Finishing shops that spray small solvent-painted parts by hand want steadier film thickness and fewer people in the booth. They buy from booth builders, who need a small six-axis painting robot arm that they can fix to a booth's floor, wall or ceiling. Solvent vapour and overspray surround the arm, and it is wiped with thinner each shift. Hoses that hang outside an arm collect paint and drop it on the work, so the gun's hoses must run inside, and a fitter must be able to renew them without dismantling the arm.

The control cabinet, with six 200 V servo drives, stands outside the booth. Clean compressed air is at hand. This is a premium product: safety and uptime come before price, though buyers do compare prices. The maker has a general machine shop, paint line and assembly hall, and buys from the usual foundries, forges, moulders, sheet-metal, gear, heat-treatment and electronics firms.

| Need | Target or limit |
|---|---|
| Volume | 400 a year |
| Load at tool flange | 8 kg |
| Extra load on each arm | 5 kg (49 N) |
| Load torque at the wrist's axes, outward | 21.8, 17 and 8 N m |
| Reach, swing axis to wrist centre | at least 1,350 mm |
| Swing | at least ±140° |
| Each wrist axis | at least ±360° |
| Gun's tilt from the forearm's line | at least 100° |
| Speed | main axes 120°/s, wrist axes 400°/s |
| Repeatability | ±0.2 mm |
| Mass | at most 220 kg |
| Hoses inside | four of 6 mm, one of 4 mm |
| Base | four M16 bolts on a 295 mm square |
| Gun mount | six M6 on Ø102, Ø116 register, Ø5 pin, hoses through its centre |
| Storage | down to -20 °C |
| Standards | IEC 60079 for Zone 1, ISO 10218-1 |

---

**Sparks in, solvent out**

Two needs pull against each other: motors must not meet solvent vapour, and paint hoses must run through the same arm. Flameproof motors are one answer, but their thick housings make the wrist drives bulky. I choose ordinary servos inside castings held at 0.05 bar above the booth. The cabinet keeps motor, brake and encoder power off until five volumes of air have passed, and drops it if the pressure falls. A relief valve opens at 0.1 bar.

The hoses then may not share those rooms, since a leak would put solvent beside the motors. They get a gas-tight conduit of their own, 18 mm at its narrowest, from the rear lid to a sealed pipe behind the forearm. Four 6 mm hoses round a 4 mm one make a bundle of 10.6 + 6 = 16.6 mm. They have no joint in the robot and are drawn in and out from the ends.

**A wrist that hoses can follow**

With an ordinary wrist, a gun tilted 100° folds all its hoses through 100° at one axis. Three rolling axes set obliquely share that turn. At 45° between axes the greatest tilt is 90°, which is too little; at 60° it is 120°, in two bends of 60°. So I take 60°, with a 50 mm bore throughout.

Motors at the wrist would add mass at the end of the reach and bring live parts there. They go in the elbow housing, and nothing electric lies beyond it. Long concentric tubes could carry the drives forward, but they would need a forearm centred on the roll axis, and I want that axis only 8 mm below the forearm's top, with the section below it. Three separate 19 mm shafts run along a forearm 140 x 122 mm instead. Behind the wrist, their 20-tooth pinions drive 70-tooth gears on three short nested tubes. The shafts lie 46 mm apart and the motors are 60 mm square, so a 24:28 spur pair spreads each motor from its shaft. With 10:1 planetary gearheads the ratio is 10 x 28/24 x 70/20 = 40.8. The twist's motor also turns with the other two axes, so it has a 7:1 gearhead, and 28.6 in all; a black case tells it apart. Bevel pairs carry bend and twist on.

**Torque at full stretch**

Links of 600 mm and √(775² + 125²) = 785 mm, with the shoulder 160 mm ahead of the swing axis, reach 1,545 mm.

I estimate 46 kg for the lower arm, 37 kg for the forearm with its motors and 15 kg for the wrist, at about 0.25, 0.8 and 1.4 m from the shoulder. With the payload and both arm loads, the shoulder would hold about 800 N m at full stretch. The cycloidal reducer, 171:1, is rated at 784 N m, and the drive's current limit holds its peaks to 1,550. The brief needs only 1,350 mm of reach, so the controller keeps the wrist within 1,240 mm of the shoulder, measured level, or 1,400 mm from the swing axis. Of the 800 N m, 290 arise beyond the elbow, and about 32 of these beyond the wrist, where the gun may stay level. In the worst pose, with the lower arm level, the shoulder then holds 510 + 32 + 258 x 640/785 = 752 N m. The 2 kW servo gives 6.4 x 171 = 1,090 N m before losses. At the 1,550 N m peak, about 800 N m is left to accelerate some 100 kg m² of arm, load and rotor, or 0.33 s to 150°/s. Without a balancer, a long hold at that reach has a margin of only 4%, on estimated masses.

The elbow carries about 290 N m against 343 rated, through 137:1. The wrist's teeth are rated at 40, 40 and 25 N m against loads of 21.8, 17 and 8.

For the swing, a servo in line with its reducer would block the centre, where twelve motor cables and the conduit should twist. I put the servo 84 mm off the axis. It drives a hollow 33:1 reducer through 24 and 88 teeth, 121:1 in all, and the harness rises through a 50 mm tube. At shoulder and elbow the lower arm forks round the joint: the reducer drives one cheek, and a hollow trunnion with an 88 mm bore passes the cables through the other. Clips on both sides of every main joint spread the twist to under 360° per metre. Each motor has its own unbroken power and encoder cable.

**Castings, gears and seals**

At 400 a year, patterns and cores for sand castings pay; die-casting tools for cored boxes this large don't, and weldments would need many airtight seams. The main castings are A356 aluminium, with walls of 12 mm in the base's drum, 10 mm in turret and lower arm, 7 mm in the elbow housing and 6 mm in the forearm. They have draft, and bosses where screws go. All the shoulder's torque enters one cheek, so that cheek runs into the waist on an 80 mm radius. The hub plates and swing gear case are ductile iron.

Gears are 16MnCr5. Spur teeth are hobbed. The six bevels are milled with ball cutters, then hardened. At an estimated hour each that is 2,400 machine hours a year, a real cost.

Aluminium is too soft a track for a seal, so the base's 300 mm lip runs on a steel sleeve shrunk 0.2 mm onto the aluminium turret. Cooling by 40 K loosens it by 296 x 40 x 11.5e-6 = 0.14 mm, so 0.06 mm of grip is left at -20 °C. Acetal sleeves and elbows line the wrist's bore, and four X-rings keep its grease from the hoses. Stainless ring nuts clamp the roll and bend bearings and leave no bolt heads there to collect paint.

Polyurethane buffers stop the three main axes. A full-speed swing crash carries an estimated 430 J. Through pads 19 mm thick it could load the stop with 80 kN, close to what its 16 mm pin and two M10 screws bear, so the pads are 50 mm thick. The base's dog meets only the lower 27 mm of their height, so 22 x 27 x 50 = 29,700 mm³ take the blow. That is as much as one of the shoulder's blocks, which stops 300 J in 22 mm with 35 kN. Those figures fit a load that grows with the squeeze to the power 1.57, so 430 J take about 25 mm and 44 kN. Squeezed to half, the rubber may stiffen more. The pads follow the stop's curve, so that they meet the base's dog almost squarely, and leave ±150° of swing.

**Building it, and getting back in**

The swing drive is built on the bench and bolted under the turret, which is lowered into the base. The arm goes over the shoulder; its drive enters from one side and its trunnion from the other. The elbow follows in the same way. The wrist's first body takes the drive tubes; the second, built aside with its gears and the tool flange, is then set on it. Shims are chosen to set each bevel's mesh. Cables go in before the covers close.

For service, the turret's back cover, the elbow's motor cover and the side covers open the way to the plugs, the cables and the wrist motors. Grease for the main reducers enters at outside ports. Pairs of reamed holes at each joint take a gauge to reset its zero.

**Check against the brief**

- Payload and arm loads: met at the elbow, with 290 N m against 343 rated. Not shown at the shoulder, where 752 against 784 at 1,400 mm of reach rests on my estimates. The links must be weighed before release; drawing the reach in to 1,350 mm would save only 16 N m, so a heavier arm needs a balancer or a larger reducer. To be tested.
- Wrist load torques: met, with 40, 40 and 25 N m rated. The roll's teeth also take the bend's reaction. With the other two drives held, all that the roll moves turns about the line where the bend's bevels touch, 60° from the roll's axis, so these teeth carry the torque about that line. That line is the roll's axis turned half round the bend's, so a load that keeps within 21.8 N m at every tilt puts no more than that on it. Even all 15 kg of the wrist, 90 mm off the line, would add only 13.2 N m, which makes 35.
- Reach: met. The links span 1,545 mm, of which the controller allows 1,400.
- Swing: met on floor and ceiling, ±150°. Missed on a wall. There gravity puts about 980 N m x sin(angle) on the swing, which reaches the reducer's 490 N m at 30°, so the controller allows only ±30°. A wall needs a hollow reducer rated above 980 N m, with servo and brake above 980/121 = 8.1 N m, in a larger base.
- Wrist ranges: met, ±720°, ±720° and ±410°. Hose life under that twist is to be tested.
- Tilt: met, 120°.
- Speed: the main axes are geared for 150°/s; to be tested at full stretch. The wrist's speed is met: 450, 450 and 550°/s with one axis moving, and 400°/s with all three. The twist motor also turns with the other two, and through a 10:1 gearhead its 6,000 rpm limit would allow a sum of only 880°/s. Through 7:1, 1,200°/s takes 200 x 28.6 = 5,720 rpm, and the motor's 1.27 x 28.6 = 36 N m still passes the 25 of its teeth.
- Repeatability: to be tested, and only for approaches from one side, as ISO 9283 measures it; the teeth then rest on the same flanks each time. Tooth play is about 12, 22 and 39 arcmin at the wrist's axes. When a load reverses, half of roll's acts over up to 165 mm and half of bend's over 75 mm, in all ±0.5 mm at the flange. Finer teeth would not bring that to ±0.2 mm: the swing reducer's usual 1 arcmin alone moves the wrist by 1,400 x 0.00029 = 0.41 mm, or ±0.2, which leaves nothing for the teeth. Whether buyers need ±0.2 mm under reversing loads too is still to be asked; it would take a swing reducer and wrist gears without play.
- Mass: met, 195 kg. A wall's larger swing drive and base must stay within the 25 kg left.
- Hoses: they fit inside. That a fitter can draw them through isn't shown; the pull round the conduit's bends, with 0.7 mm all round the bundle, is to be tested. If it is too hard, the conduit, its spigots and the clips must be wider.
- Base and gun mount: met, with Ø18 holes on 295 mm, and six M6 on Ø102 with the register and pin.
- Storage at -20 °C: the shrunk sleeve holds if the tolerances of its bore and seat take less than that 0.06 mm, which their drawings must ensure; the seals are to be tested.
- Zone 1 and ISO 10218-1: to be tested and certified.
- Wiping with thinner: open. Ketones and esters swell FKM seals, and may attack the polyurethane buffers and the paint. Samples must be soaked in the buyers' thinners; if the seals swell, their lips must be PTFE, and buffers or paint that suffer must give way to kinds that resist.
- Volume: the processes suit 400 a year; whether the shop has the bevels' 2,400 hours is to be checked.
- Price: not costed; castings, drives and bevels must be priced before release.

Three weak spots stay with me. The swing stop needs a crash test, and its pads, pin and screws are renewed after a real blow. A full shoulder crash can overload the trunnion bearing, so that is renewed too; its share of the 35 kN must first be worked out, and a stronger bearing drawn if it could break. The thick places at the lower arm's rear shoulder lug, its 80 mm radius and the base's stop may hide shrinkage, so the first castings are X-rayed there.

**A swing drive for walls, still to be drawn**

The larger swing drive and base are not in the model that follows. They hold up its release for walls only.

design.py (build123d, millimetres) builds the pieces and their assembly, and ends with product, the parts list, where each made piece names the folder of its shop programs. Its other words: bodies: what moves as one, the first standing still; joins: how the copies of a body hold; joints: a tree, each at 0 in the pose drawn; couples: gears, screws, belts and cables; cables: drawn only; order: each copy with the way it comes from, and how far; show: about six seconds of the product at work; stands: false if it is held, hung or bolted down; mounted: what a wall, door or bench holds; yearly: how many are made in a year; spec: the ratings, loads, sizes and flows of such a product; drives: what moves each axis; tools: tool points with their payload. Part 1 of 5:

FILE: design.py
"""Six-axis painting robot with pressurised castings and a hollow triple-roll wrist."""
import math
from functools import cache
from typing import NamedTuple

from build123d import *


# ---- Axes. The arm points to -x; "near" is the cable side (-y), "far" the driven side (+y).
SHOULDER_AHEAD, SHOULDER_HEIGHT = 160, 460
ARM_LENGTH, ARM_LEAN = 600, 22
FOREARM_LENGTH, FOREARM_RISE = 775, 125
WRIST_ANGLE, WRIST_SPAN, FLANGE_REACH = 60, 104, 87
SWING_RANGE, SHOULDER_RANGE, ELBOW_RANGE = (-150, 150), (-80, 130), (-75, 90)
ROLL_RANGE, TWIST_RANGE = (-720, 720), (-410, 410)

# ---- Shop sizes. An outline is a list of circles (u, v, r) joined by tangents; r < 0 is a hollow curve.
HEAVY_WALL, WALL, COVER_WALL, SHEET = 10, 7, 5, 3
GASKET_SHEET, GASKET = 1.2, 1  # as cut, and as squeezed
FOAM_SHEET, FOAM = 3, 2  # under the side covers: as cut and drawn, and as squeezed
DRAFT, LEAD_IN, DRILL_POINT, JIG_DRILL_POINT = 1.2, 0.5, 140, 118
EASY, SLIP = 0.1, 0.04  # off a spigot in the lower arm's bores; off a shaft that slides in
SNUG, PRESS = 0.012, 0.03  # on a bearing's journal or a stop pin (k6, m6); the interference of a press fit
NIP, SHIM = 0.1, 0.5  # a clamped bearing ring stands proud of its seat; a shim, chosen in steps of 0.02 at assembly
PITCH = {3: 0.5, 4: 0.7, 5: 0.8, 6: 1, 8: 1.25, 10: 1.5, 12: 1.75, 25: 1.5, 32: 1.5}
CLEARANCE = {3: 3.4, 4: 4.5, 5: 5.5, 6: 6.6, 8: 9, 10: 11, 12: 13.5}  # ISO 273
HEAD = {3: (5.5, 2.5), 4: (7, 3), 5: (8.5, 4), 6: (10, 5), 8: (13, 6), 10: (16, 8), 12: (18, 10)}  # ISO 4762: diameter, socket
DOWEL_D, DOWEL_LENGTH = 5, 12  # ISO 2338
CIRCLIPS = {15: ((14.3, 1.1), 1, (2.2, 3.6, 1.7)), 17: ((16.2, 1.1), 1, (2.3, 3.8, 1.7))}  # DIN 471, by shaft: groove; thickness; back, lug, plier hole
CIRCLIP_PLAY = 0.05
SET_SCREW, LOCK_SCREW, GREASE_PLUG = (5, 5), (4, 4), (6, 6)  # ISO 4026
CARRIER_WASHER, LOCK_WASHER = (13, 24, 2.5), (4.3, 8, 0.5)  # ISO 7089, DIN 6798
GREASE_FITTING, GREASE_PORT_TAIL = (6, 5, 19), 22  # thread, its length, height; how far a port reaches in
ZERO_MARK = (4, 4)  # a reamed hole on each side of every joint; a gauge with two pins drops in at the axis' zero
EARTH_LUG = (4.3, 8.5, 0.8, 12)  # hole, ring, sheet, length

# ---- Bought units
BEARINGS = {"trunnion": (100, 125, 13), "wrist": (130, 146, 8), "flange": (90, 106, 8), "middle": (70, 86, 8), "inner": (60, 76, 8),
            "6002": (15, 32, 9), "NJ203": (17, 40, 12), "6203": (17, 40, 12)}  # bore, outside, width
HOUSINGS = {kind: (round(d - SNUG, 3), width) for kind, (_, d, width) in BEARINGS.items()}  # the outer rings' seats (M7)
SEALS = {"base": (300, 332, 16), "tube": (55, 70, 8), "pinion": (40, 52, 7), "input": (30, 47, 7), "trunnion": (100, 130, 12), "shaft": (17, 30, 7), "case": (58, 72, 8),
         "spacer": (22, 40, 7), "wrist": (136, 146, 4), "flange": (96, 106, 4)}
END_CAP = (26, 4)  # it shuts the swing pinion's bore and keyway
WEAR_SLEEVE, SHRINK_FIT = (296, 22), 0.2  # the base seal's track: its seat and its width; its interference, which still grips a cold turret


class Key(NamedTuple):
    width: int
    height: int
    length: int
    in_shaft: float
    in_hub: float


class Plug(NamedTuple):
    d: float
    length: float
    nose: tuple  # diameter, length
    socket: float  # side of its socket's housing


class Servo(NamedTuple):
    frame: float
    pilot: float
    circle: float
    screw: int
    flange: float
    lengths: tuple  # stator, brake, encoder
    shaft: tuple  # diameter, length, key
    encoder_d: float
    plug: Plug  # for power and brake


class Reducer(NamedTuple):
    pilot: float
    flange_d: float
    flange: tuple  # from and to, above the carrier's face
    length: float
    carrier_d: float
    bore: float


class Hub(NamedTuple):
    d: float
    circle: float
    spigot: float


SHORT_KEY, LONG_KEY, WIDE_KEY = Key(5, 5, 14, 3, 2.3), Key(5, 5, 25, 3, 2.3), Key(6, 6, 14, 3.5, 2.8)  # DIN 6885-1
FLAT_KEY, IDLER_KEY = Key(5, 3, 20, 1.9, 1.2), Key(5, 3, 12, 1.9, 1.2)  # DIN 6885-3
LARGE_PLUG, SMALL_PLUG, ENCODER_PLUG = Plug(26, 66, (18, 10), 26), Plug(21, 50, (15, 8), 20), Plug(15, 40, (12, 6), 18)  # M23, M17, M12; none latches in another's socket
SOCKET_ASIDE = 16  # a large servo's angled power socket, off the middle of its side
LARGE_SERVO = Servo(100, 95, 115, 8, 10, (102, 34, 22), (19, 42, WIDE_KEY), 60, LARGE_PLUG)
MEDIUM_SERVO = Servo(80, 70, 90, 5, 8, (100, 32, 26), (19, 36, WIDE_KEY), 56, LARGE_PLUG)
SMALL_SERVO = Servo(60, 50, 70, 4, 7, (80, 30, 24), (14, 30, SHORT_KEY), 48, SMALL_PLUG)
SWING_REDUCER = Reducer(182, 222, (22, 42), 68, 150, 60)
SHOULDER_REDUCER = Reducer(160, 196, (16, 34), 74, 134, 32)
ELBOW_REDUCER = Reducer(114, 142, (20, 34), 62, 94, 32)
GEARHEAD_PILOT, GEARHEAD_CIRCLE, GEARHEAD_LENGTH, GEARHEAD_SHAFT = 40, 52, 76, (14, 46, LONG_KEY)
GEARHEAD_NOSE = 17  # its pilot carries the output bearing out to the gear's hub
SWING_RATIO, SHOULDER_RATIO, ELBOW_RATIO, GEARHEAD_RATIO, TWIST_GEARHEAD_RATIO = 33, 171, 137, 10, 7  # the twist's motor also turns with roll and bend
PILOT = 3  # depth of a register
DRAW_BOLT = (6, 40, 28)  # through a reducer's input gear into the motor's shaft: size, length, grip
POWER_SOCKET, SIGNAL_SOCKET = (77.5, 68), (57, 48)  # inserts of sizes 16 B and 10 B: pitch of the screws, and length of the body
SOCKET_WIDTHS, SOCKET_HEIGHTS = (27, 34), (-14, 3, 18)  # of screws and body; of back, flange and collar
SUPPLY_PLUG, PLUG_LATCH = (12, 24), (1.5, 14, 0.6, 3)  # how far it goes in and stands out; its two latches' thickness and width, and their barbs' depth and length
POWER_GLAND, SIGNAL_GLAND, GLAND_THREAD = (32, 36, 42), (25, 30, 38), 15  # thread, flats, height; length of the thread
CONDUIT_D, CONDUIT_BORE, CONDUIT_SPIGOT = 23, 18, (21, 18)  # the gas-tight way of the gun's hoses through the pressurised rooms
BARB, SWIVEL = (21.8, 4), (24, 28, 2)  # a spigot's barb: diameter, length; the swivel's journal, and diameter and width of its collars

# ---- Gears
SPUR_MODULE, BEVEL_MODULE, PRESSURE_ANGLE, FACE_WIDTH = 1.5, 2.5, 20, 12
SOLID_BACKLASH, RING_BACKLASH = 0.04, 0.08  # off each tooth of a small solid gear, and of a ring or bevel gear, which the quench leaves less round
SWING_PINION_TEETH, CENTRE_GEAR_TEETH = 24, 88
MOTOR_GEAR_TEETH, SHAFT_GEAR_TEETH, PINION_TEETH, RING_TEETH = 24, 28, 20, 70
OUTER_BEVEL_TEETH, INNER_BEVEL_TEETH, BEVEL_FACE = 42, 32, 9
BEVEL_ADDENDUM, BEVEL_DEDENDUM, BEVEL_CONE = 2, 2.5, 90 - WRIST_ANGLE / 2  # stub teeth

# ---- Base and connection box
BASE_R, BASE_HEIGHT, BASE_BLEND = 174, 270, 6
DECK_LOW, DECK_HIGH, DECK_R, FLOOR_RECESS = 58, 80, 84, (322, 10)
BASE_CELLAR = [(0, -1), (145, -1), (145, 24), (157, 27), (162, 34), (162, 55), (156, DECK_LOW + 4), (DECK_R + 12, DECK_LOW + 4), (DECK_R, DECK_LOW), (0, DECK_LOW)]
BASE_ROOM = [(0, DECK_HIGH + PILOT), (DECK_R, DECK_HIGH + PILOT), (156, 77), (162, 84), (162, 222), (156, 236), (156, BASE_HEIGHT + 1), (0, BASE_HEIGHT + 1)]
BASE_RIB, BASE_WINDOW = [(DECK_R + 6, 72), (166, 26), (166, 72)], (-48, 48, 28, 54, 10)
FOOT_SQUARE, FOOT_HOLE, FOOT_SEAT_D, FOOT_HEIGHT = 295, 18, 36, 20  # for M16 bolts
FOOT_PLAN = [(150, -56, 4), (193, -44.5, 10), (216, -13, 16), (216, 13, 16), (193, 44.5, 10), (150, 56, 4)]  # its slanted sides are datum faces, square to the robot
FOOT_RAMP = [(140, 0), (250, 0), (250, 19), (200, 26), (172, 44), (140, 44)]
PAD_X, PAD_Y, PAD_Z, PAD_SIZE, PAD_PITCH = 93, 174, 173, (30, 86), 50
BASE_PORT_Z, BASE_PORT_BOSS, BASE_PLUG_Z = 18, (30, 3), 222
SUMP, DRAIN_X = (98, 3), -50  # under the swing reducer
VENT_D, DECK_VENTS, STEM_VENTS = 12, (120, (120, 180, 240)), (239, (90, 180, 270))  # purge air through the room round that reducer: radius or height, and angles
STOP_BEARING, STOP_SPAN, STOP_RADII, STOP_LOW, STOP_HEIGHT = 158, 17, (176, 198), 243, 42
STOP_PAD, STOP_PIN_IN, STOP_SCREW_ANGLE = (22, 50, 40), 24, 5.2  # width, thickness and height of the buffer on each end
BOX_FRONT, BOX_REAR, BOX_HALF, BOX_LOW, BOX_HIGH, BOX_CORNER, BOX_RIM = 180, 302, 100, 6, 240, 22, 18
LID_THICKNESS, LID_INSET = 8, 7
LID_GLANDS, LID_TAIL, LID_UNION, LID_RELIEF, LID_VALVE, LID_BOARD = [(58, 60), (6, 60)], (-46, 50), (-18, 100), (-20, 151), (-30, 186), (46, 178)
SHELF_Z, SHELF_SIZE, SHELF_SOCKETS = 110, (160, 58, 28), [(33, 34.5), (33, -44)]  # the sockets' shelf in the box: height; width, reach, leg; their places
TAIL_THREAD, TAIL_HEAD, UNION_THREAD = (32, 12), (36, 10), (12, 14)  # size, length
BOARD_SIZE, BOARD_HOLES, BOARD_STANDOFF, CELL_X = (56, 70, 1.6), (47, 61), 8, -9
VALVE_SIZE, VALVE_PORTS, LID_EARTH = (70, 44, 36), ([(-9, 0)], 8), (28, 116)
VALVE_SOCKET, HOOD_HOLE = (-12, -45, 24), 24  # the valve's own socket looks down; its plug comes up, and the purge air leaves, by a hole in the hood
HOOD_FRONT, HOOD_REAR, HOOD_LOW, HOOD_WALL, HOOD_SCREWS_X, HOOD_SCREW_Z = 303, 402, 134, 4, (329, 385), 152
RAIL_SIDE, RAIL_LENGTH = 12, 82
SIDE_LID_AT, SIDE_LID_SIZE, SIDE_LID_PITCH, EARTH_SPOT = (272, 66), (24, 78, 8), 56, (247, 64)
SIDE_PORT = 14  # a spare entry
RATING_HOLES, RATING_HOLE = [(265, 133), (265, 167)], (2.5, 3)  # blind, for a rating plate's drive screws

# ---- Turret
TURRET_FOOT, TURRET_SEAT = BASE_HEIGHT + 3, 195
SLEEVE_R, SLEEVE_LOW = WEAR_SLEEVE[0] / 2, TURRET_FOOT - WEAR_SLEEVE[1]
TURRET_STEM = [(0, TURRET_SEAT), (SLEEVE_R - 1, TURRET_SEAT), (SLEEVE_R - 1, SLEEVE_LOW - 3), (SLEEVE_R, SLEEVE_LOW), (SLEEVE_R, TURRET_FOOT + 1), (0, TURRET_FOOT + 1)]
STEM_ROOM = [(0, TURRET_SEAT - 1), (114, TURRET_SEAT - 1), (114, 220), (136, 224), (140, 232), (140, 290), (0, 290)]
STEM_PILOT, SWING_CASE_D, SWING_CASE_FLANGE = 232, 290, 16
DOWEL_SLOT = (8, DOWEL_D + 0.02, DOWEL_LENGTH / 2 + 1)  # length, width, depth; it points at the pilot, so the dowel only clocks the swing gear case
DRUM_R, DRUM_NEAR, DRUM_FAR = 138, -92, 156
NECK_R, NECK_START, NECK_END = 120, -98, -122
BACK_SLOPE, BACK_COVER, BACK_LAND = 45, (46, 314, -82, 82, 50), 18
TURRET_FLANK = [(120, 700), (120, 350), (180, 280), (260, 280), (260, 700)]  # its knee lies under the near cheek through the shoulder's overrun
CHEEK_ROOM_R, TURRET_EDGE = 164, 12
FAR_FLANK_Y, FAR_KNEE, FAR_EDGE = 148, 316, 50  # the far flank, its knee, and its radius to the back, which clears the lower arm's haunch
FAR_FLANK = [(FAR_FLANK_Y, TURRET_FLANK[0][1]), (FAR_FLANK_Y, FAR_KNEE), *TURRET_FLANK[2:]]
BROW_R, BROW_SIDES, BROW_LOW = 206, (-86, 128), 288
DOG_REACH, DOG_WIDTH, DOG_HIGH = 198, 28, 326  # the base's dog meets the swing stop; the turret's lug stands over it at zero
TURRET_PORTS = [(-40, -156, 316), (-62, -166, 300)]  # grease for the shoulder, and for the swing
BRACKET_SIZE, BRACKET_LEAN, BRACKET_SPOT, BRACKET_TURN = (104, 32, 95, 80), 35, (-42, -6), 10  # width, foot, upright and top of the harness bracket
END_WALL, TRUNNION_BOSS = 22, (146, 31)
TUBE_BORE, TUBE_FLANGE = 50, (84, 5)
GUIDE_BORE, GUIDE_THICKNESS, GUIDE_MOUTHS, GUIDE_PITCH = 48, 8, (2, 5), 84  # the harness guide over the cable tube; the radii of its lower and upper mouth
GUIDE_OUTLINE = [(0, 0, 32), (0, GUIDE_PITCH / 2, 7), (0, 0, 32), (0, -GUIDE_PITCH / 2, 7)]
MOTOR_FLANGE = 20
STOP_PIN, ELBOW_PIN_IN, BUFFER_BORE = (16, 45), 22, 15.5
SHOULDER_BUFFER, SHOULDER_BUFFER_R, SHOULDER_BUFFER_ANGLES = (25, 24, 50), 134.5, (161, 87)  # height, width, length; where its middle lies
SHOULDER_DOG_R, SHOULDER_DOG_WIDTH = 148, 33  # cast on the neck, between the two buffers

# ---- Lower arm: z runs from shoulder to elbow, x to the rear; angles run from +x toward +z
NEAR_INNER, NEAR_WEB, NEAR_RIM, NEAR_FLAT = -126, -140, -165, -210
FAR_INNER, FAR_RIM, FAR_SKIRT, FAR_FLAT = 160, 196, 214, 230
WAIST_FRONT, WAIST_REAR = -53, 97
WAIST_CURVES = [(WAIST_REAR + 160, 190, -160), (WAIST_REAR + 300, 430, -300), (WAIST_FRONT - 120, 414, -120), (WAIST_FRONT - 130, 222, -130)]
NEAR_CHEEK_R, FAR_CHEEK_R = (130, 117), (155, 130)
NEAR_SIDE, FAR_SIDE = ([(0, 0, low), *WAIST_CURVES[:2], (0, ARM_LENGTH, high), *WAIST_CURVES[2:]] for low, high in (NEAR_CHEEK_R, FAR_CHEEK_R))
NEAR_CROWN = [(0, 0, 104), (245, 170, -160), (390, 490, -300), (4, ARM_LENGTH, 94), (-140, 410, -120), (-118, 235, -130)]
ARM_FRONT = [(NEAR_FLAT + 5, -200, 5), (FAR_FLAT - 5, -200, 5), (FAR_FLAT - 90, 130, 90), (180, 294, -60), (FAR_FLAT - 150, 570, 150), (FAR_FLAT - 5, 800, 5),
             (NEAR_FLAT + 5, 800, 5), (NEAR_FLAT + 40, 408, 40), (-186, 291, -46), (-154, 240, 12), (NEAR_FLAT + 400, 55, 400)]
NEAR_TAILS, FAR_TAILS = (234, 346), (196, 480)  # where the covers end
TAIL_LAND, REBATE_OUT = 12, 1  # a side cover's rim at its tail; how far the gasket's rebate runs into its lugs
COVER_EDGE, FORK_EDGE = 14, 3
LOWER_GAP = [(NEAR_INNER + 5, -250, 5), (FAR_INNER - 5, -250, 5), (FAR_INNER - 12, 150, 12), (66, 205, 16), (-30, 203, 16), (-92, 172, -26), (NEAR_INNER + 8, 135, 8)]
UPPER_GAP = [(NEAR_INNER + 42, 444, 42), (14, 466, 80), (FAR_INNER - 50, 470, 50), (FAR_INNER - 5, 850, 5), (NEAR_INNER + 5, 850, 5)]
SHOULDER_OVERRUN = 12  # degrees past its range, in which the arm meets a buffer and squeezes it home
HAUNCH_R = 80  # the driven cheek runs into the waist on this radius, which carries all of the shoulder's torque
LOWER_RELIEF = [(NEAR_INNER + 5, -200, 5), (FAR_INNER - 5, -200, 5), (FAR_INNER - HAUNCH_R, 10 - HAUNCH_R, HAUNCH_R), (-82, -10, 20), (-110, 21, -20),
                (NEAR_INNER + 8, -7, 8)]  # its section over the turret's back, which it clears with the cover's screws through the whole overrun
SCOOP_AT, SCOOP_SLOPE, SCOOP_R, SCOOP_HALF = (-58, 334), 40, 480, 120  # clears the elbow housing
WAIST_BUFFER, WAIST_BUFFER_STUD, WAIST_BUFFER_UP = (30, 15), (8, 10), 50  # in the scoop, it stops the forearm's fall
LUG_R, LUG_OUT, LUG_HEIGHT = 12, 8, 14
COVER_LUGS = ([(172, 184), (6, 18)], [(128, 140), (218, 219), (22, 46)])
EAR_R, EAR_SPAN, EAR_SCREWS = 159, (254, 304), (145, (263, 274, 285, 296))
SHOULDER_STOP_R, SHOULDER_STOP_THICKNESS = 123, 25
TRUNNION_FLANGE, TRUNNION_CIRCLE, TRUNNION_PILOT, TRUNNION_BORE, TRUNNION_CLOCKS = (152, 8), 136, 108, 88, (190, 178)
POST_LENGTH, POST_FLATS = 50, 10
SHOULDER_HUB, ELBOW_HUB, HUB_FLANGE, GREASE_POCKET = Hub(246, 226, 204), Hub(188, 168, 148), 12, 44
NOTCH_ANGLES, NOTCH_INSET, NOTCH_D = ((0, 135, 180, 225, 270, 315), (0, 45, 90, 135, 180, 225)), 7, 18
WAIST_COVER = [(-44, 232, 6), (44, 232, 6), (56, 252, -6), (57, 270, 8), (0, 272, 64), (-57, 270, 8), (-56, 252, -6)]
WAIST_SCREWS, WAIST_SEAT, WAIST_THICKNESS, HAND_HOLE = [(-48, 276), (48, 276), (0, 322)], -49, 8, (-34, 34, 246, 304, 20)

# ---- Elbow housing and forearm: the origin is on axis 3
NOSE_X, FOREARM_END = -304, -504
ELBOW_HALF, ELBOW_BOSS_R = 114, 98
ELBOW_SIDE = [(0, 0, 108), (-24, 44, 149), (-90, -38, 238), (-350, 128, 12), (-350, -5, 12), (-266, -64, -60)]
# Sections across x: half width, top, bottom, half widths of the top and bottom faces, top and bottom of the upright side, radii at top and side.
NOSE_SECTION, FOREARM_SECTION = (77, 152, -8, 56, 46, 132, 46, 14, 14), (70, 133, 11, 50, 34, 116, 60, 14, 14)
ELBOW_ROWS = {NOSE_X: NOSE_SECTION, -240: (105, 178, -46, 75, 66, 121, 26, 24, 70), -170: (113, 199, -88, 86, 82, 110, -16, 30, 110),
              -80: (ELBOW_HALF, 214, -126, 90, 94, 96, -70, 30, 120), 30: (ELBOW_HALF, 216, -136, 90, 96, 74, -86, 30, 120), 140: (ELBOW_HALF, 215, -135, 90, 96, 50, -86, 30, 120)}
FOREARM_ROWS = {FOREARM_END: FOREARM_SECTION, -405: FOREARM_SECTION, -328: NOSE_SECTION, NOSE_X: NOSE_SECTION}
SECTION_RIDGE = 100  # flat faces that cross a parting rise to a soft ridge
CANOPY = [(45, 0), (43, 14), (35, 30), (20, 44), (0, 50)]  # radius, distance behind the forearm's end
FOREARM_FLANGE = 16
FOREARM_PADS, FOREARM_PAD, FOREARM_PAD_PITCH = (-444, -412), (14, 72, 5), 52  # for the gun's valves: where along x; length, width, height
ROOT_PAD = (-346, -312, 160)  # on top of the root flange: from and to along x, and its top
ROOT_SCREWS, TIP_SCREWS = [(53, 140), (68, 54), (38, 2)], [(56, 117), (41, 33)]  # each on both sides
ROOT_DOWELS, TIP_DOWELS = [(-69, 122), (69, 122)], [(-16, 21), (16, 21)]
SCREW_POCKETS = [(46, [(-326, 135, 6), (-326, 165, 6), (-414, 165, 6), (-414, 140, 6)]),
                 (61, [(-326, 20, 6), (-326, 59, 6), (-371, 59, 6), (-371, 20, 6)]),
                 (31, [(-326, -22, 6), (-326, 7, 6), (-414, 4, 6), (-414, -22, 6)]),
                 (49, [(-482, 148, 6), (-482, 112, 6), (-455, 115, 6), (-400, 148, 6)]),
                 (34, [(-482, 38, 6), (-482, -4, 6), (-400, -4, 6), (-455, 35, 6)])]  # floor, outline
MOTOR_COVER_AT, MOTOR_COVER_SLOPE = (0, 111), 19
MOTOR_COVER_SCREWS, COVER_BOSS_D = [(-160, -76), (-160, 76), (62, -94), (62, 94), (108, -40), (108, 40)], 18
HOUSING_BOSS_D = 13  # the tapped bosses in the elbow housing, slim enough for a small riser to feed each
ELBOW_BUFFER, ELBOW_BUFFER_AT = (28, 26), (139, 147.5)  # it stops the forearm's rise: diameter, length; radius, angle
NOSE_BOSS = (-276, 14, 80)
BUFFER_DOG = (126, 152, 121)  # the raised arc behind the buffer's boss: its radii, and the angle at which it ends
CHEEK_BEAD, BEAD_HEIGHT = [(-204, 118, 2), (-146, 6, 2)], 1.2  # it runs down each side of the elbow housing
NOSE_VENT, NOSE_SLOPE, SHAFT_BOSS = (-266, 30, 161.7), 15, (42, 21)
BULKHEAD, MOTOR_PLATE, TRANSFER_X = (-248, -234), 12, -268
SHAFT_ANGLES, MOTOR_ANGLES = (270, 230, 310), (90, 118, 62)  # drives of axes 4, 5 and 6
PIPE_SPOT, PIPE_D, PIPE_RING = (-25, 132), 24, (21, 2)  # the hoses' pipe through the transfer gears' room, and its O-ring
GEARHEAD_LOBE_R = 9.5  # the motor plate and its land reach round the counterbores of the outer gearhead screws, so the seal is unbroken
PLATE_SCREWS, PLATE_DOWELS = [(44, 147), (58, 68), (30, 47)], [(-14, 40), (14, 40)]  # each screw on both sides
ELBOW_CLIP, P_CLIP = (112, -16, -92), (21, 15, 2.5, 19)  # its place from the motor cover's face; bore, width, band, reach from the screw
ELBOW_PORT = (-120, ELBOW_HALF + 2, 30)  # grease for the elbow
ELBOW_CLOCK = 75  # the way that the elbow motor's sockets look

# ---- Wrist. "Roll" sizes run back along axis 4 from its crossing with 5, "bend" sizes down axis 5 from there, "twist" sizes forward along 6 from its crossing with 5.
BAND_D, BODY_D, SKIRT_D, FLANGE_D, HOSE_BORE = 162, 158, 134, 116, 50
TOOL_CIRCLE, TOOL_THREAD, TOOL_RECESS, TOOL_RING = 102, (6, 14), (84, 22), (87, 2)  # six M6 and a 5 mm pin; 116 h7
ROLL_BAND, BEND_BAND, SKIRT = (96, 124), (40, 56), (38, 69)
BAND_THREAD = (154, 1)  # M154 x 1
ROLL_KNEE, BEND_KNEE, TWIST_KNEE, TWIST_MITRE = 68, 33, 20, 10
CASE_END = FOREARM_LENGTH + FOREARM_END
CASE_DOME = [(80, ROLL_BAND[1] + LEAD_IN), (79, 150), (75, 185), (66, 222), (56, 250), (47, CASE_END)]  # radius, roll size
CHIN, CASE_BLEND = [(120, -87), (162, -118), (120, -118)], 8
ROLL_BEARING, BEND_BEARING, TWIST_BEARING = 102, 42, 38
ROLL_PILOT, BEND_PILOT, WRIST_CIRCLE, CLAMP_CIRCLE, CLAMP_D, FLANGE_CIRCLE = 109, 100, 120, 115, 124, 72
RING_GEARS = (134, 149, 171)
INNER_BACK, OUTER_BACK, INNER_SEAT, OBLIQUE_SEAT, TWIST_HUB, CLAMP_RING = 29, 36, 34, 52, 60, 7
SLEEVE_D, MIDDLE_BORE, COLLAR_SEAT, GUARD_LEG = 53, 61, (57, 31), 28
GUARD_SIDE, GUARD_PILOT, GUARD_CROOK = 58, (56.8, 16.5), 11  # a bore guard's square body; its pilots' diameter and start; the radius inside its blank's bend
BORE_SEAL, BORE_SEAL_GROOVE = (53.7, 1.78), (54.15, 24, 26.3)  # X-ring AS568-034, squeezed by a fifth; its groove's root, start and end
TWIST_END = TWIST_HUB - 0.3  # the twist gear ends short of the tool flange, which so clamps the bearing with any shim
MIDDLE_BEARINGS, PRELOAD_NUT, PRELOAD_THREAD = (90, 121), (76, 6), (60, 1)
CASE_WALL, PINION_ROLLERS, PINION_SEAT, STUB, COUPLING = (190, 204), 192, 238, 243, (26, 60)
RETAINER_SCREWS = [(-28, -79), (28, -79), (-54, -27), (54, -27)]


# ================================================================ Shapes that many pieces share
def side_plane(y):
    """The plane across y, with sketch axes x and z; it faces the near side."""
    return Plane.XZ.offset(-y)


def belt(circles, inset=0.0):
    """The face inside a belt laid anticlockwise round circles (u, v, r); it passes outside those with r > 0."""
    circles = [(Vector(u, v), r) for u, v, r in circles]
    normals = []
    for (a, ra), (b, rb) in zip(circles, circles[1:] + circles[:1]):
        turn = math.atan2((b - a).Y, (b - a).X) - math.acos(round((ra - rb) / (b - a).length, 12))
        normals.append(Vector(math.cos(turn), math.sin(turn)))
    arcs = []
    for k, (centre, r) in enumerate(circles):
        before, after = normals[k - 1], normals[k]
        way = math.copysign(1, r)
        sweep_angle = way * (way * math.degrees(math.atan2(before.cross(after).Z, before.dot(after))) % 360)
        middle = before.rotate(Axis.Z, sweep_angle / 2)
        radius = way * max(way * (r - inset), min(abs(r), 3))
        centre += middle * ((r - inset - radius) / math.cos(math.radians(sweep_angle / 2))) if radius != r - inset else Vector()
        arcs.append([centre + n * radius for n in (before, middle, after)])
    edges = []
    for before, arc in zip(arcs[-1:] + arcs, arcs):
        if (arc[0] - before[2]).length > 1e-5:
            edges.append(Edge.make_line(before[2], arc[0]))
        edges.append(Edge.make_three_point_arc(*arc))
    return Face(Wire(edges))


def polygon(points):
    return Face(Wire.make_polygon(points))


def oblong(u0, u1, v0, v1, r):
    """The circles of a rectangle with round corners."""
    return [(u0 + r, v0 + r, r), (u1 - r, v0 + r, r), (u1 - r, v1 - r, r), (u0 + r, v1 - r, r)]


def prism(face, plane, start, end):
    return Solid.extrude(plane.offset(start) * face, plane.z_dir * (end - start))


def across(face, y0, y1):
    """A side view, extruded from y0 to y1."""
    return prism(face, Plane.XZ, -y0, -y1)


def rod(d, plane, start, end, at=(0, 0)):
    return Solid.make_cylinder(d / 2, abs(end - start), Plane(plane.from_local_coords((*at, min(start, end))), plane.x_dir, plane.z_dir))


def spun(profile, plane=Plane.XY):
    """A profile of (radius, height), revolved about the plane's normal."""
    return Solid.revolve(polygon([plane.from_local_coords((r, 0, z)) for r, z in profile]), 360, Axis(plane.origin, plane.z_dir))


def ruled(*faces):
    return Solid.make_loft([face.outer_wire() for face in faces], ruled=True)


def disc(d, plane):
    return Face(Wire.make_circle(d / 2, plane))


def drafted(face, plane, length, angle=DRAFT):
    """A face extruded along the plane's normal, narrowing as it goes."""
    with BuildPart() as block:
        extrude(plane * face, abs(length), plane.z_dir * math.copysign(1, length), taper=angle)
    return block.part


def slab(x, y, z):
    """A block between pairs of coordinates."""
    (x0, x1), (y0, y1), (z0, z1) = sorted(x), sorted(y), sorted(z)
    return Solid.make_box(x1 - x0, y1 - y0, z1 - z0, Plane((x0, y0, z0)))


def polar(radius, angle, centre=(0, 0)):
    return centre[0] + radius * math.cos(math.radians(angle)), centre[1] + radius * math.sin(math.radians(angle))


def circle_of(d, count, start=0):
    return [polar(d / 2, start + 360 * k / count) for k in range(count)]


def grid(us, vs):
    return [(u, v) for u in us for v in vs]


def sector(inner, outer, start, end, r):
    """The circles of a piece of a ring, with corners of radius r."""
    def corner(radius, angle, way):
        return (*polar(radius, angle + way * math.degrees(r / radius)), r)
    low, high = inner + r, outer - r
    return [corner(high, start, 1), (0, 0, outer), corner(high, end, -1), corner(low, end, -1), (0, 0, -inner), corner(low, start, 1)]


def rounded(corners):
    """The circles that round a convex polygon's corners (u, v, r)."""
    circles = []
    for k, (u, v, r) in enumerate(corners):
        a, b = ((Vector(other[:2]) - Vector(u, v)).normalized() for other in (corners[k - 1], corners[(k + 1) % len(corners)]))
        centre = Vector(u, v) + (a + b) * (r / abs(a.cross(b).Z))
        circles.append((centre.X, centre.Y, r))
    return circles


def ridged(right, bottom, top, r, side_r=0):
    """A section from the corners of its right half; top and bottom fall away from the parting by the draft."""
    slope = math.tan(math.radians(DRAFT + 0.3))
    right = [(right[0], bottom + right[0] * slope, r), *((y, z, side_r) for y, z in right[1:-1]), (right[-1], top - right[-1] * slope, r)]
    return rounded([(0, bottom, SECTION_RIDGE), *right, (0, top, SECTION_RIDGE), *((-y, z, r) for y, z, r in right[::-1])])


def octagon(row, inset=0.0):
    """A section of forearm or elbow housing."""
    half, top, bottom, top_half, bottom_half, side_top, side_bottom, *radii = row
    return belt(ridged([bottom_half, (half, side_bottom), (half, side_top), top_half], bottom, top, *radii), inset)


def lofted(rows, inset=0.0, smooth=False):
    return Solid.make_loft([(Plane.YZ.offset(x) * octagon(row, inset)).outer_wire() for x, row in rows.items()], ruled=not smooth)


def creases(body, where, angle=25):
    """The sharp edges of a body whose middles lie where the test says."""
    normals = {}
    for face in body.faces():
        for edge in face.edges():
            normals.setdefault(edge, []).append(face.normal_at(edge @ 0.5))
    return [edge for edge, pair in normals.items() if pair[0].get_angle(pair[-1]) > angle and where(edge @ 0.5)]


# ================================================================ Turned sections, seats, holes and bolted joints
def steps(start, *runs):
    """Points (radius, z) of runs (diameter, end), one after the other from z = start."""
    points = []
    for d, end in runs:
        points += [(d / 2, start), (d / 2, end)]
        start = end
    return points


class Turned(NamedTuple):
    """The half section of a round piece: its outside and its bore, both with z rising."""
    outside: list
    inside: list = []

    def points(self, lead_in=LEAD_IN):
        """The section with a lead-in on every square outside corner."""
        corners = [Vector(p) for p in self.outside + (self.inside or steps(self.outside[0][1], (0, self.outside[-1][1])))[::-1]]
        points = []
        for k, corner in enumerate(corners):
            a, b = corner - corners[k - 1], corners[(k + 1) % len(corners)] - corner
            broken = lead_in and corner.X > 0 and a.cross(b).Z > 0 and abs(a.dot(b)) < 1e-6 and min(a.length, b.length) > 3 * LEAD_IN + 0.1
            points += [corner - a.normalized() * lead_in, corner + b.normalized() * lead_in] if broken else [corner]
        return [(p.X, p.Y) for p in points]

    def sketch(self, lead_in=LEAD_IN):
        with BuildSketch(Plane.XZ) as section:
            Polygon(*self.points(lead_in), align=None)
        return section.sketch


class Seat(NamedTuple):
    """A stepped bore with a lead-in, sunk into the face that the plane looks out of: runs of (diameter, depth)."""
    plane: Plane
    runs: list
    spots: list = [(0, 0)]

    def section(self):
        r = self.runs[0][0] / 2
        return [(0, 0), (r + LEAD_IN, 0), *((x, -z) for x, z in steps(LEAD_IN, *self.runs)), (0, -self.runs[-1][1])]


class Holes(NamedTuple):
    """Drilled, tapped, reamed or flat-bottomed holes in the face that the plane looks out of; a "pin" hole is reamed to its floor through a jig."""
    plane: Plane
    spots: list
    d: float
    depth: float
    kind: str = "drill"

    def drill(self):
        """Diameter and depth of the drill that goes first."""
        if self.kind == "tap":
            return math.ceil(10 * (self.d - PITCH[self.d]) - 0.01) / 10, self.depth + 2 * PITCH[self.d]
        return {"ream": (self.d - 0.2, self.depth + 1), "pin": (self.d - 0.2, self.depth)}.get(self.kind, (self.d, self.depth))

    def point(self):
        return 0 if self.kind == "flat" else self.drill()[0] / 2 / math.tan(math.radians((JIG_DRILL_POINT if self.kind == "pin" else DRILL_POINT) / 2))

    def section(self):
        runs = dict.fromkeys([(self.d, self.depth), self.drill()])
        return [(0, 0), *((x, -z) for x, z in dict.fromkeys(steps(0, *runs))), (0, -self.drill()[1] - self.point())]


def machine(features):
    """Cuts seats and holes into the part that is being built."""
    for kind in (Seat, Holes):
        cutters = [f.plane.location * Pos(spot) * spun(f.section()) for f in features if isinstance(f, kind) for spot in f.spots]
        if cutters:
            add(cutters, mode=Mode.SUBTRACT)


FLIP = Rot(180, 0, 0)


class Bolting(NamedTuple):
    """A bolted joint. face: where the tapped face lies in the robot, with z toward the heads; grip: how far above it they bear."""
    face: Location
    spots: list
    size: int
    length: float
    grip: float
    dowels: list = []

    def plane(self, place):
        return Plane(place.inverse() * self.face)

    def tapped(self, place=Location(), through=0):
        """The holes of the tapped piece, which stands at that place; through: its thickness, if they pass it."""
        depth = (through or self.length - self.grip) + 2.2 * PITCH[self.size]
        return [Holes(self.plane(place), self.spots, self.size, math.ceil(depth), "tap"), Holes(self.plane(place), self.dowels, DOWEL_D, through + 1 if through else DOWEL_LENGTH / 2, "ream")]

    def passing(self, place=Location(), sink=0, sink_d=0, from_face=False, beyond=0.3):
        """The holes of the clamped piece; sink: the depth of their counterbores."""
        heads = self.plane(place).offset(self.grip + sink)
        entry = Plane(self.plane(place).location * FLIP) if from_face else heads
        spots, dowels = ([(u, -v if from_face else v) for u, v in group] for group in (self.spots, self.dowels))
        return [Holes(heads, self.spots if sink else [], sink_d or HEAD[self.size][0] + 1, sink, "flat"),
                Holes(entry, spots, CLEARANCE[self.size], self.grip + (0 if from_face else sink) + beyond),
                Holes(entry, dowels, DOWEL_D + 0.02, DOWEL_LENGTH / 2 + 1 if from_face else self.grip + sink + 0.5, "ream")]

    def places(self):
        return [self.face * Pos(u, v, self.grip) for u, v in self.spots]


# ================================================================ Teeth and keys
def backlash(teeth):
    return RING_BACKLASH if teeth > SHAFT_GEAR_TEETH else SOLID_BACKLASH


def tooth_half_angle(module, teeth, radius):
    """Half the angle that an involute tooth spans at that radius."""
    pitch_r, pressure = module * teeth / 2, math.radians(PRESSURE_ANGLE)
    roll = math.acos(min(pitch_r * math.cos(pressure) / radius, 1))
    return math.degrees((math.pi * module / 2 - backlash(teeth)) / (2 * pitch_r) + math.tan(pressure) - pressure - math.tan(roll) + roll)


def tip_d(teeth):
    return SPUR_MODULE * (teeth + 2)


def spur_gaps(teeth, z):
    """All that lies outside the teeth of a spur gear that has a tooth on +x."""
    pitch_r = SPUR_MODULE * teeth / 2
    root, tip = pitch_r - 1.25 * SPUR_MODULE, pitch_r + 1.1 * SPUR_MODULE
    start = max(root, pitch_r * math.cos(math.radians(PRESSURE_ANGLE)))
    left, right = ([polar(r, 180 / teeth + side * (180 / teeth - tooth_half_angle(SPUR_MODULE, teeth, r))) for r in (root, start, pitch_r, tip)] for side in (-1, 1))
    floor = list(dict.fromkeys([left[1], left[0], right[0], right[1]]))
    gap = [Edge.make_three_point_arc(*left[:0:-1]), *map(Edge.make_line, floor, floor[1:]), Edge.make_three_point_arc(*right[1:]),
           Edge.make_line(right[-1], Vector(left[-1]).rotate(Axis.Z, 360 / teeth))]
    outline = Wire([edge.rotate(Axis.Z, 360 * k / teeth) for k in range(teeth) for edge in gap])
    return Pos(0, 0, z) * Face(Wire.make_circle(tip + 1), [outline])


def meshed(teeth, turn, bearing, other):
    """How far a gear of "other" teeth is turned to mesh with this one, from which it lies at that bearing."""
    return bearing + 180 + (180 + (bearing - turn) * teeth) / other


def cone_distance(teeth):
    return BEVEL_MODULE * teeth / 2 / math.sin(math.radians(BEVEL_CONE))


def on_cone(distance, height):
    """Radius and z of a point that far along a bevel gear's pitch cone, and that high above it."""
    cone = math.radians(BEVEL_CONE)
    return distance * math.sin(cone) + height * math.cos(cone), distance * math.cos(cone) - height * math.sin(cone)


def bevel_blank(teeth, back, outside, inside):
    """A bevel gear's blank, with its apex at the origin; the runs of its outside and its bore follow behind the teeth."""
    far = cone_distance(teeth)
    shrink = 1 - BEVEL_FACE / far
    toe, heel, root = on_cone(far * shrink, BEVEL_ADDENDUM * shrink), on_cone(far, BEVEL_ADDENDUM), on_cone(far * shrink, -BEVEL_DEDENDUM)
    bore = steps(root[1], *((d or 2 * root[0], end) for d, end in inside))
    return Turned([toe, heel, (heel[0], back), *steps(back, *outside)], list(dict.fromkeys([root, *bore])))


def bevel_flank(teeth, height):
    """The point of a gap's flank at the heel, for a gap on +x. All of the flank runs straight to the apex."""
    back_teeth = teeth / math.cos(math.radians(BEVEL_CONE))
    pitch_r = BEVEL_MODULE * back_teeth / 2
    along, aside = polar(pitch_r + height, 180 / back_teeth - tooth_half_angle(BEVEL_MODULE, back_teeth, pitch_r + height))
    radius, z = on_cone(cone_distance(teeth), along - pitch_r)
    return Vector(radius, aside, z)


def bevel_gaps(teeth, phase):
    """The gaps of a straight bevel gear; the first lies "phase" pitches from +x."""
    def outline(size):
        left = [bevel_flank(teeth, h) * size for h in (-BEVEL_DEDENDUM, 0, BEVEL_ADDENDUM + 0.3)]
        right = [Vector(p.X, -p.Y, p.Z) for p in left[::-1]]
        return Wire([Edge.make_three_point_arc(*left), Edge.make_line(left[-1], right[0]), Edge.make_three_point_arc(*right), Edge.make_line(right[-1], left[0])])
    gap = Solid.make_loft([outline(0.75), outline(1.1)], ruled=True)
    return [Rot(0, 0, 360 * (k + phase) / teeth) * gap for k in range(teeth)]


class KeySeat(NamedTuple):
    """A key on +x of a shaft (side -1: on -x), with its middle at z; a blind keyway begins at "start"."""
    d: float
    key: Key
    z: float
    side: int = 1
    start: float = -100

    def floor(self):
        return Plane((self.side * (self.d / 2 - self.key.in_shaft), 0, self.z), (0, 0, 1), (self.side, 0, 0))

    def sketch(self):
        with BuildSketch(self.floor()) as slot:
            SlotOverall(self.key.length, self.key.width)
        return slot.sketch

    def reach(self):
        return self.d / 2 + self.key.in_hub

    def keyway(self):
        return slab((0, self.side * self.reach()), (-self.key.width / 2, self.key.width / 2), (self.start, self.z + 100))


# ================================================================ Where everything lies
HERE = Location()
ARM = Pos(-SHOULDER_AHEAD, 0, SHOULDER_HEIGHT) * Rot(0, ARM_LEAN, 0)
FORE = ARM * Pos(0, 0, ARM_LENGTH) * Rot(0, -ARM_LEAN, 0)
WRIST = FORE * Pos(-FOREARM_LENGTH, 0, FOREARM_RISE)
CROSS_AXIS = Plane((0, 0, 0), (1, 0, 0), (0, 1, 0))
DRUM_AXIS = Plane((-SHOULDER_AHEAD, 0, SHOULDER_HEIGHT), (1, 0, 0), (0, 1, 0))
TURRET_BACK = Plane(DRUM_AXIS.origin).rotated((0, BACK_SLOPE, 0)).offset(DRUM_R)
BACK_AT_OVERRUN = Plane.XY.rotated((0, BACK_SLOPE + SHOULDER_RANGE[0] - SHOULDER_OVERRUN, 0)).offset(DRUM_R)  # the turret's back, in the lower arm's frame
MOTOR_COVER_FACE = Plane((MOTOR_COVER_AT[0], 0, MOTOR_COVER_AT[1])).rotated((0, MOTOR_COVER_SLOPE, 0))
ROLL_AXIS = Plane.YZ
BEND_AXIS = ROLL_AXIS.rotated((0, 180 - WRIST_ANGLE, 0))
TWIST_AXIS = Plane(BEND_AXIS.offset(WRIST_SPAN).origin, (0, 1, 0), (-1, 0, 0))
ROLL, BEND, TWIST = (WRIST * axis.location for axis in (ROLL_AXIS, BEND_AXIS, TWIST_AXIS))
PIVOTS = (0, ARM_LENGTH)


def up(z):
    return Pos(0, 0, z)


def near_face(link, y, z=0):
    """A face across y that looks to the near side."""
    return link * Pos(0, 0, z) * side_plane(y).location


def rear_face(link, x):
    """A face across x that looks to the rear, with sketch axes y and z."""
    return link * Plane.YZ.offset(x).location


def front_face(link, x):
    """The same, looking forward, with sketch axes -y and z."""
    return rear_face(link, x) * Rot(0, 180, 0)


def radial(place, angle, r, z):
    """A face that looks out from the z axis of that place."""
    return place * Rot(0, 0, angle) * Pos(r, 0, z) * Rot(0, 90, 0)


def both_sides(spots):
    return [(side * y, z) for y, z in spots for side in (-1, 1)]


# Base, box and swing drive
LID_FACE = BOX_REAR + GASKET + LID_THICKNESS
LID_AT, LID_OUT = rear_face(HERE, BOX_REAR + GASKET), rear_face(HERE, LID_FACE)
BOARD_AT = LID_AT * Pos(LID_BOARD) * FLIP * up(BOARD_STANDOFF)
RAIL_Y = BOX_HALF - 10 - RAIL_SIDE / 2
RAILS_AT = [LID_OUT * Pos(side * RAIL_Y, HOOD_SCREW_Z) * Rot(0, 0, 90 - 90 * side) for side in (1, -1)]
SIDE_LID, VALVE_AT = near_face(HERE, -BOX_HALF - 1) * Pos(SIDE_LID_AT), LID_OUT * Pos(LID_VALVE)
STOP_AT, STOP_R = up(STOP_LOW) * Rot(0, 0, STOP_BEARING), sum(STOP_RADII) / 2
STOP_SEAT = STOP_AT * up(STOP_HEIGHT) * FLIP
STOP_PAD_SPAN = math.degrees(STOP_PAD[1] / STOP_R)
STOP_PADS_AT = [STOP_AT * Rot(0, 0, side * (STOP_SPAN + STOP_PAD_SPAN) / 2) for side in (-1, 1)]
SHELF_AT = Pos(BOX_FRONT + HEAVY_WALL, 0, SHELF_Z)
SOCKETS_AT, GLANDS_AT = [SHELF_AT * Pos(spot) for spot in SHELF_SOCKETS], [LID_OUT * Pos(spot) for spot in LID_GLANDS]
SUPPLY_PLUGS_AT, TAIL_AT = [place * up(SOCKET_HEIGHTS[2]) for place in SOCKETS_AT], LID_OUT * Pos(LID_TAIL)
FLOOR_AT = up(FLOOR_RECESS[1]) * FLIP
TUBE_AT = up(DECK_LOW - TUBE_FLANGE[1])
SWING_REDUCER_AT, SWING_CASE_AT = up(DECK_HIGH), up(TURRET_SEAT)
SWING_OFFSET = SPUR_MODULE * (SWING_PINION_TEETH + CENTRE_GEAR_TEETH) / 2
CENTRE_GEAR_Z = SWING_REDUCER.length + 6
SUN_BEARING_Z = CENTRE_GEAR_Z + FACE_WIDTH + 4
SWING_MOTOR_AT = Pos(SWING_OFFSET, 0, TURRET_SEAT + PILOT) * Rot(0, 0, 90) * FLIP
SWING_SHAFT = Pos(SWING_OFFSET, 0) * Rot(0, 0, meshed(CENTRE_GEAR_TEETH, 0, 0, SWING_PINION_TEETH))
SWING_ROTOR_AT, SWING_PINION_AT = SWING_SHAFT * up(TURRET_SEAT + PILOT) * FLIP, SWING_SHAFT * up(DECK_HIGH + CENTRE_GEAR_Z)
GUIDE_AT = up(TURRET_SEAT + PILOT)
BRACKET_AT = GUIDE_AT * Rot(0, 0, BRACKET_TURN) * Pos(BRACKET_SPOT)
BRACKET_TOP = up(BRACKET_SIZE[2]) * Rot(0, -BRACKET_LEAN, 0)

# Shoulder and elbow
DRUM = Pos(DRUM_AXIS.origin)
CARRIER_Y = DRUM_FAR + SHOULDER_REDUCER.flange[1]
SHOULDER_REDUCER_AT, ELBOW_REDUCER_AT = near_face(DRUM, CARRIER_Y), near_face(FORE, CARRIER_Y) * Rot(0, 0, ELBOW_CLOCK)
SHOULDER_FLANGE_AT, ELBOW_FLANGE_AT = SHOULDER_REDUCER_AT * up(SHOULDER_REDUCER.length), ELBOW_REDUCER_AT * up(ELBOW_REDUCER.length)
SHOULDER_MOTOR_AT, ELBOW_MOTOR_AT = (place * up(MOTOR_FLANGE) * FLIP for place in (SHOULDER_FLANGE_AT, ELBOW_FLANGE_AT))
CARRIERS_AT = [near_face(ARM, CARRIER_Y, z) for z in PIVOTS]
HUBS_AT = [near_face(ARM, FAR_RIM, z) * FLIP for z in PIVOTS]
TRUNNIONS_AT = [near_face(ARM, NEAR_WEB, z) * Rot(0, 0, clock) for z, clock in zip(PIVOTS, TRUNNION_CLOCKS)]
NECKS_AT = [near_face(link, NECK_END + 1) * FLIP for link in (DRUM, FORE)]
COVERS_AT = [ARM * up(z) for z in PIVOTS]

RIMS_AT = [near_face(ARM, NEAR_RIM, z) for z in PIVOTS]
SHOULDER_STOP_AT = near_face(ARM, NEAR_INNER + SHOULDER_STOP_THICKNESS)
WAIST_AT = front_face(ARM, WAIST_SEAT)
SCOOP = Plane((SCOOP_AT[0], 0, SCOOP_AT[1])).rotated((0, SCOOP_SLOPE, 0))
WAIST_BUFFER_AT = ARM * SCOOP.location * up(WAIST_BUFFER_UP) * Rot(0, -90, 0)
SHOULDER_BUFFERS_AT = [near_face(DRUM, NECK_START - 1 - SHOULDER_BUFFER[1] / 2) * Rot(0, 0, angle) * Pos(SHOULDER_BUFFER_R, 0) * Rot(90 * side, 0, 0) * up(-SHOULDER_BUFFER[2] / 2)
                       for angle, side in zip(SHOULDER_BUFFER_ANGLES, (-1, 1))]
ELBOW_BUFFER_PLACE = near_face(FORE, NECK_END) * Pos(polar(*ELBOW_BUFFER_AT))
MOTOR_COVER_SEAT = FORE * MOTOR_COVER_FACE.location
ELBOW_CLIP_AT = MOTOR_COVER_SEAT * Pos(ELBOW_CLIP)
BASE_PLUG_AT = radial(HERE, 180, BASE_R - 1, BASE_PLUG_Z)  # the pressure test point

# Grease goes in at a port, by a tube to the motor's side of its reducer, through the reducer, and out at the hub's plug; the swing's leaves by the base's port.
TURRET_PORTS_AT = [near_face(HERE, y) * Pos(x, z) for x, y, z in TURRET_PORTS]
BASE_PORT_AT, ELBOW_PORT_AT = radial(HERE, 180, BASE_R + BASE_PORT_BOSS[1] - 1, BASE_PORT_Z), FORE * Pos(ELBOW_PORT) * CROSS_AXIS.location
FITTINGS_AT = {"shoulder": SHOULDER_FLANGE_AT * Pos(0, -58, MOTOR_FLANGE), "swing": SWING_CASE_AT * Pos(0, -68, PILOT), "drain": Pos(DRAIN_X, 0, DECK_LOW) * Rot(0, 0, 90) * FLIP,
               "elbow": ELBOW_FLANGE_AT * Pos(0, 46.5, MOTOR_FLANGE)}

# The three wrist drives, each from pinion to motor
SHAFT_SPOTS = [polar(SPUR_MODULE * (RING_TEETH + PINION_TEETH) / 2, angle) for angle in SHAFT_ANGLES]
SHAFTS_YZ = [(y, z + FOREARM_RISE) for y, z in SHAFT_SPOTS]
MOTORS_YZ = [polar(SPUR_MODULE * (SHAFT_GEAR_TEETH + MOTOR_GEAR_TEETH) / 2, angle, spot) for angle, spot in zip(MOTOR_ANGLES, SHAFTS_YZ)]
SHAFT_TURNS = [meshed(RING_TEETH, 0, angle, PINION_TEETH) for angle in SHAFT_ANGLES]
SHAFTS = [ROLL * Pos(spot) * Rot(0, 0, turn) for spot, turn in zip(SHAFT_SPOTS, SHAFT_TURNS)]
NOSE = FOREARM_LENGTH + NOSE_X
SHAFT_START = STUB + COUPLING[1] / 2 + LEAD_IN
PLATE_AT = rear_face(FORE, BULKHEAD[1])
GEARHEADS_AT = [PLATE_AT * Pos(y, z, MOTOR_PLATE) * Rot(0, 0, 90) * FLIP for y, z in MOTORS_YZ]
OUTPUTS_AT = [PLATE_AT * Pos(y, z, MOTOR_PLATE) * Rot(0, 0, meshed(SHAFT_GEAR_TEETH, turn, angle, MOTOR_GEAR_TEETH)) * FLIP
              for (y, z), turn, angle in zip(MOTORS_YZ, SHAFT_TURNS, MOTOR_ANGLES)]
WRIST_MOTORS_AT = [place * up(-GEARHEAD_LENGTH) for place in GEARHEADS_AT]
IDLER_BEVEL_AT = BEND * up(WRIST_SPAN) * FLIP
RACE = BEARINGS["wrist"][2]
PIPE_AT = PLATE_AT * Pos(PIPE_SPOT)
CUFFS_AT = [TAIL_AT * FLIP * up(TAIL_THREAD[1] + SWIVEL[2]), PIPE_AT * up(MOTOR_PLATE + 2)]

GREASE_PLUGS = {
    "Elbow housing": [*((FORE * Pos(NOSE_BOSS[0], side * NOSE_BOSS[2], NOSE_BOSS[1]) * Rot(-90 * side, 0, 0), 14) for side in (-1, 1)), (FORE * Pos(NOSE_VENT) * Rot(0, -NOSE_SLOPE, 0), 8)],
    "Wrist gear case": [(radial(ROLL, 55, 79.3, 150), 9), (radial(ROLL, 270, FOREARM_RISE - FOREARM_SECTION[2], 176), 28)],
    "Roll body": [(radial(ROLL, -45, BODY_D / 2, 74), 9), (radial(BEND, 0, 79.5, 20), 9)],
    "Bend body": [(radial(BEND, 0, 77, 80), 29), (radial(TWIST, 30, 66, 5), 17)]}
ZERO_MARKS = {  # they pair off with the turret straight ahead, the lower arm upright, the forearm square to it and the wrist as it is drawn
    "Base": [radial(HERE, STOP_BEARING + 180, DOG_REACH, BASE_HEIGHT - 8)],
    "Turret": [radial(HERE, STOP_BEARING + 180, DOG_REACH, TURRET_FOOT + 8), radial(near_face(DRUM, DRUM_FAR), 157, DRUM_R - 3, 10)],
    "Lower arm": [radial(near_face(ARM, FAR_INNER, z), angle, r + 0.1, -12) for z, angle, r in zip(PIVOTS, (157, 22), FAR_CHEEK_R)],
    "Elbow housing": [radial(near_face(FORE, DRUM_FAR), 22, ELBOW_BOSS_R - 0.5, 10)],
    "Wrist gear case": [radial(ROLL, 0, CASE_DOME[0][0], ROLL_BAND[1] + 6)],
    "Roll body": [radial(ROLL, 0, BODY_D / 2, ROLL_BAND[0] - 12), radial(BEND, 0, BODY_D / 2 + 1, BEND_BAND[0] - 4)],
    "Bend body": [radial(BEND, 0, BODY_D / 2 + 1, BEND_BAND[1] + 3.8), radial(TWIST, 0, SKIRT_D / 2 + 0.3, SKIRT[0] - 7)],
    "Tool flange": [radial(TWIST, 0, SKIRT_D / 2, SKIRT[1] - 7)]}

# Outlines that two pieces share
BOX_OUTLINE = ridged([BOX_HALF, BOX_HALF], BOX_LOW, BOX_HIGH, BOX_CORNER)
BOX_WINDOW = oblong(-56, 56, BOX_LOW + BOX_RIM, BOX_HIGH - BOX_RIM, 16)
HOOD_OUTLINE = [(-BOX_HALF + 10, HOOD_LOW + 10, 10), (BOX_HALF - 10, HOOD_LOW + 10, 10), *BOX_OUTLINE[2:5]]
NOSE_OPENING = [(-20, 30, 14), (20, 30, 14), (*SHAFTS_YZ[2], 24), (50.5, 105.5, 12.5), (28, 127, 18), (-28, 127, 18), (-50.5, 105.5, 12.5), (*SHAFTS_YZ[1], 24)]
PLATE_WINDOW = [(0, 88, 42), (*MOTORS_YZ[2], 22), *((*spot, PIPE_D / 2 + 1) for spot in both_sides([PIPE_SPOT])), (*MOTORS_YZ[1], 22)]
PLATE_LOBES = [(*spot, 10) for spot in both_sides(PLATE_SCREWS[:2])]
GEARHEAD_LOBES = [(*polar(GEARHEAD_CIRCLE / 2, angle, MOTORS_YZ[k]), GEARHEAD_LOBE_R) for k, angle in ((2, -45), (2, 45), (1, 135), (1, 225))]
PLATE_OUTLINE, PLATE_LAND = ([(0, 89, 58), PLATE_LOBES[3], GEARHEAD_LOBES[0], (*MOTORS_YZ[2], r), GEARHEAD_LOBES[1], *PLATE_LOBES[1::-1],
                              GEARHEAD_LOBES[2], (*MOTORS_YZ[1], r), GEARHEAD_LOBES[3], PLATE_LOBES[2]] for r in (33, 29))
PINION_ROOM = [(*SHAFT_SPOTS[1], 19.5), (*SHAFT_SPOTS[0], 19.5), (*SHAFT_SPOTS[2], 19.5)]
RETAINER_OUTLINE = [(*SHAFT_SPOTS[1], 19.5), (-28, -78, 8), (*SHAFT_SPOTS[0], 21), (28, -78, 8), (*SHAFT_SPOTS[2], 19.5), (54, -27, 8), (0, 0, -44), (-54, -27, 8)]
RETAINER_ROOM = [circle for circle in RETAINER_OUTLINE if circle[2] > 0]


def lug_spots(k):
    """The screws in the lugs of the shoulder's (0) or the elbow's (1) side cover."""
    return [polar(NEAR_CHEEK_R[k] + LUG_OUT, angle) for first, last in COVER_LUGS[k] for angle in ((first, last) if last - first > 5 else (first,))]


def servo_spots(servo):
    return circle_of(servo.circle, 4, 45)


def socket_spots(size):
    return grid((-SOCKET_WIDTHS[0] / 2, SOCKET_WIDTHS[0] / 2), (-size[0] / 2, size[0] / 2))


TRUNNION_SPOTS = circle_of(TRUNNION_CIRCLE, 8)
POST_SPOTS = TRUNNION_SPOTS[0:3:2]
LUG_MOUTH = Pos(EARTH_LUG[3], 0, 2.1) * Rot(0, 90, 0)
HOLDER_PEGS = [(CELL_X + 6 * side, 23.25 * side) for side in (-1, 1)], 2.64  # Keystone 2460
BOARD_SPOTS = grid(*((-size / 2, size / 2) for size in BOARD_HOLES))
CLIP_SPOTS, CLIP_SIZE = ((18, 130), (35, 500)), (72, 40, 14, 1.5)  # inside width, height, length, sheet
CLIPS_AT = [*(near_face(ARM, NEAR_WEB) * Pos(spot) for spot in CLIP_SPOTS), up(DECK_LOW) * FLIP * Pos(125, 0) * Rot(0, 0, -90),
            radial(BRACKET_AT * BRACKET_TOP, 0, SHEET / 2, BRACKET_SIZE[3] - 10) * Rot(0, 0, 90)]  # with the elbow's P-clip, one on each side of every main joint
CUSHION_THICKNESS, CUSHION_LEVEL = 12, 24
CUSHION_HOLES = [(-21, CONDUIT_D + 1), (4, 20), (25, 16)]  # place and diameter: the conduit slides; the arm's and the turret's cables are gripped
CLIP_SCREWS = [(side * (CLIP_SIZE[0] / 2 + 9), 0) for side in (-1, 1)]
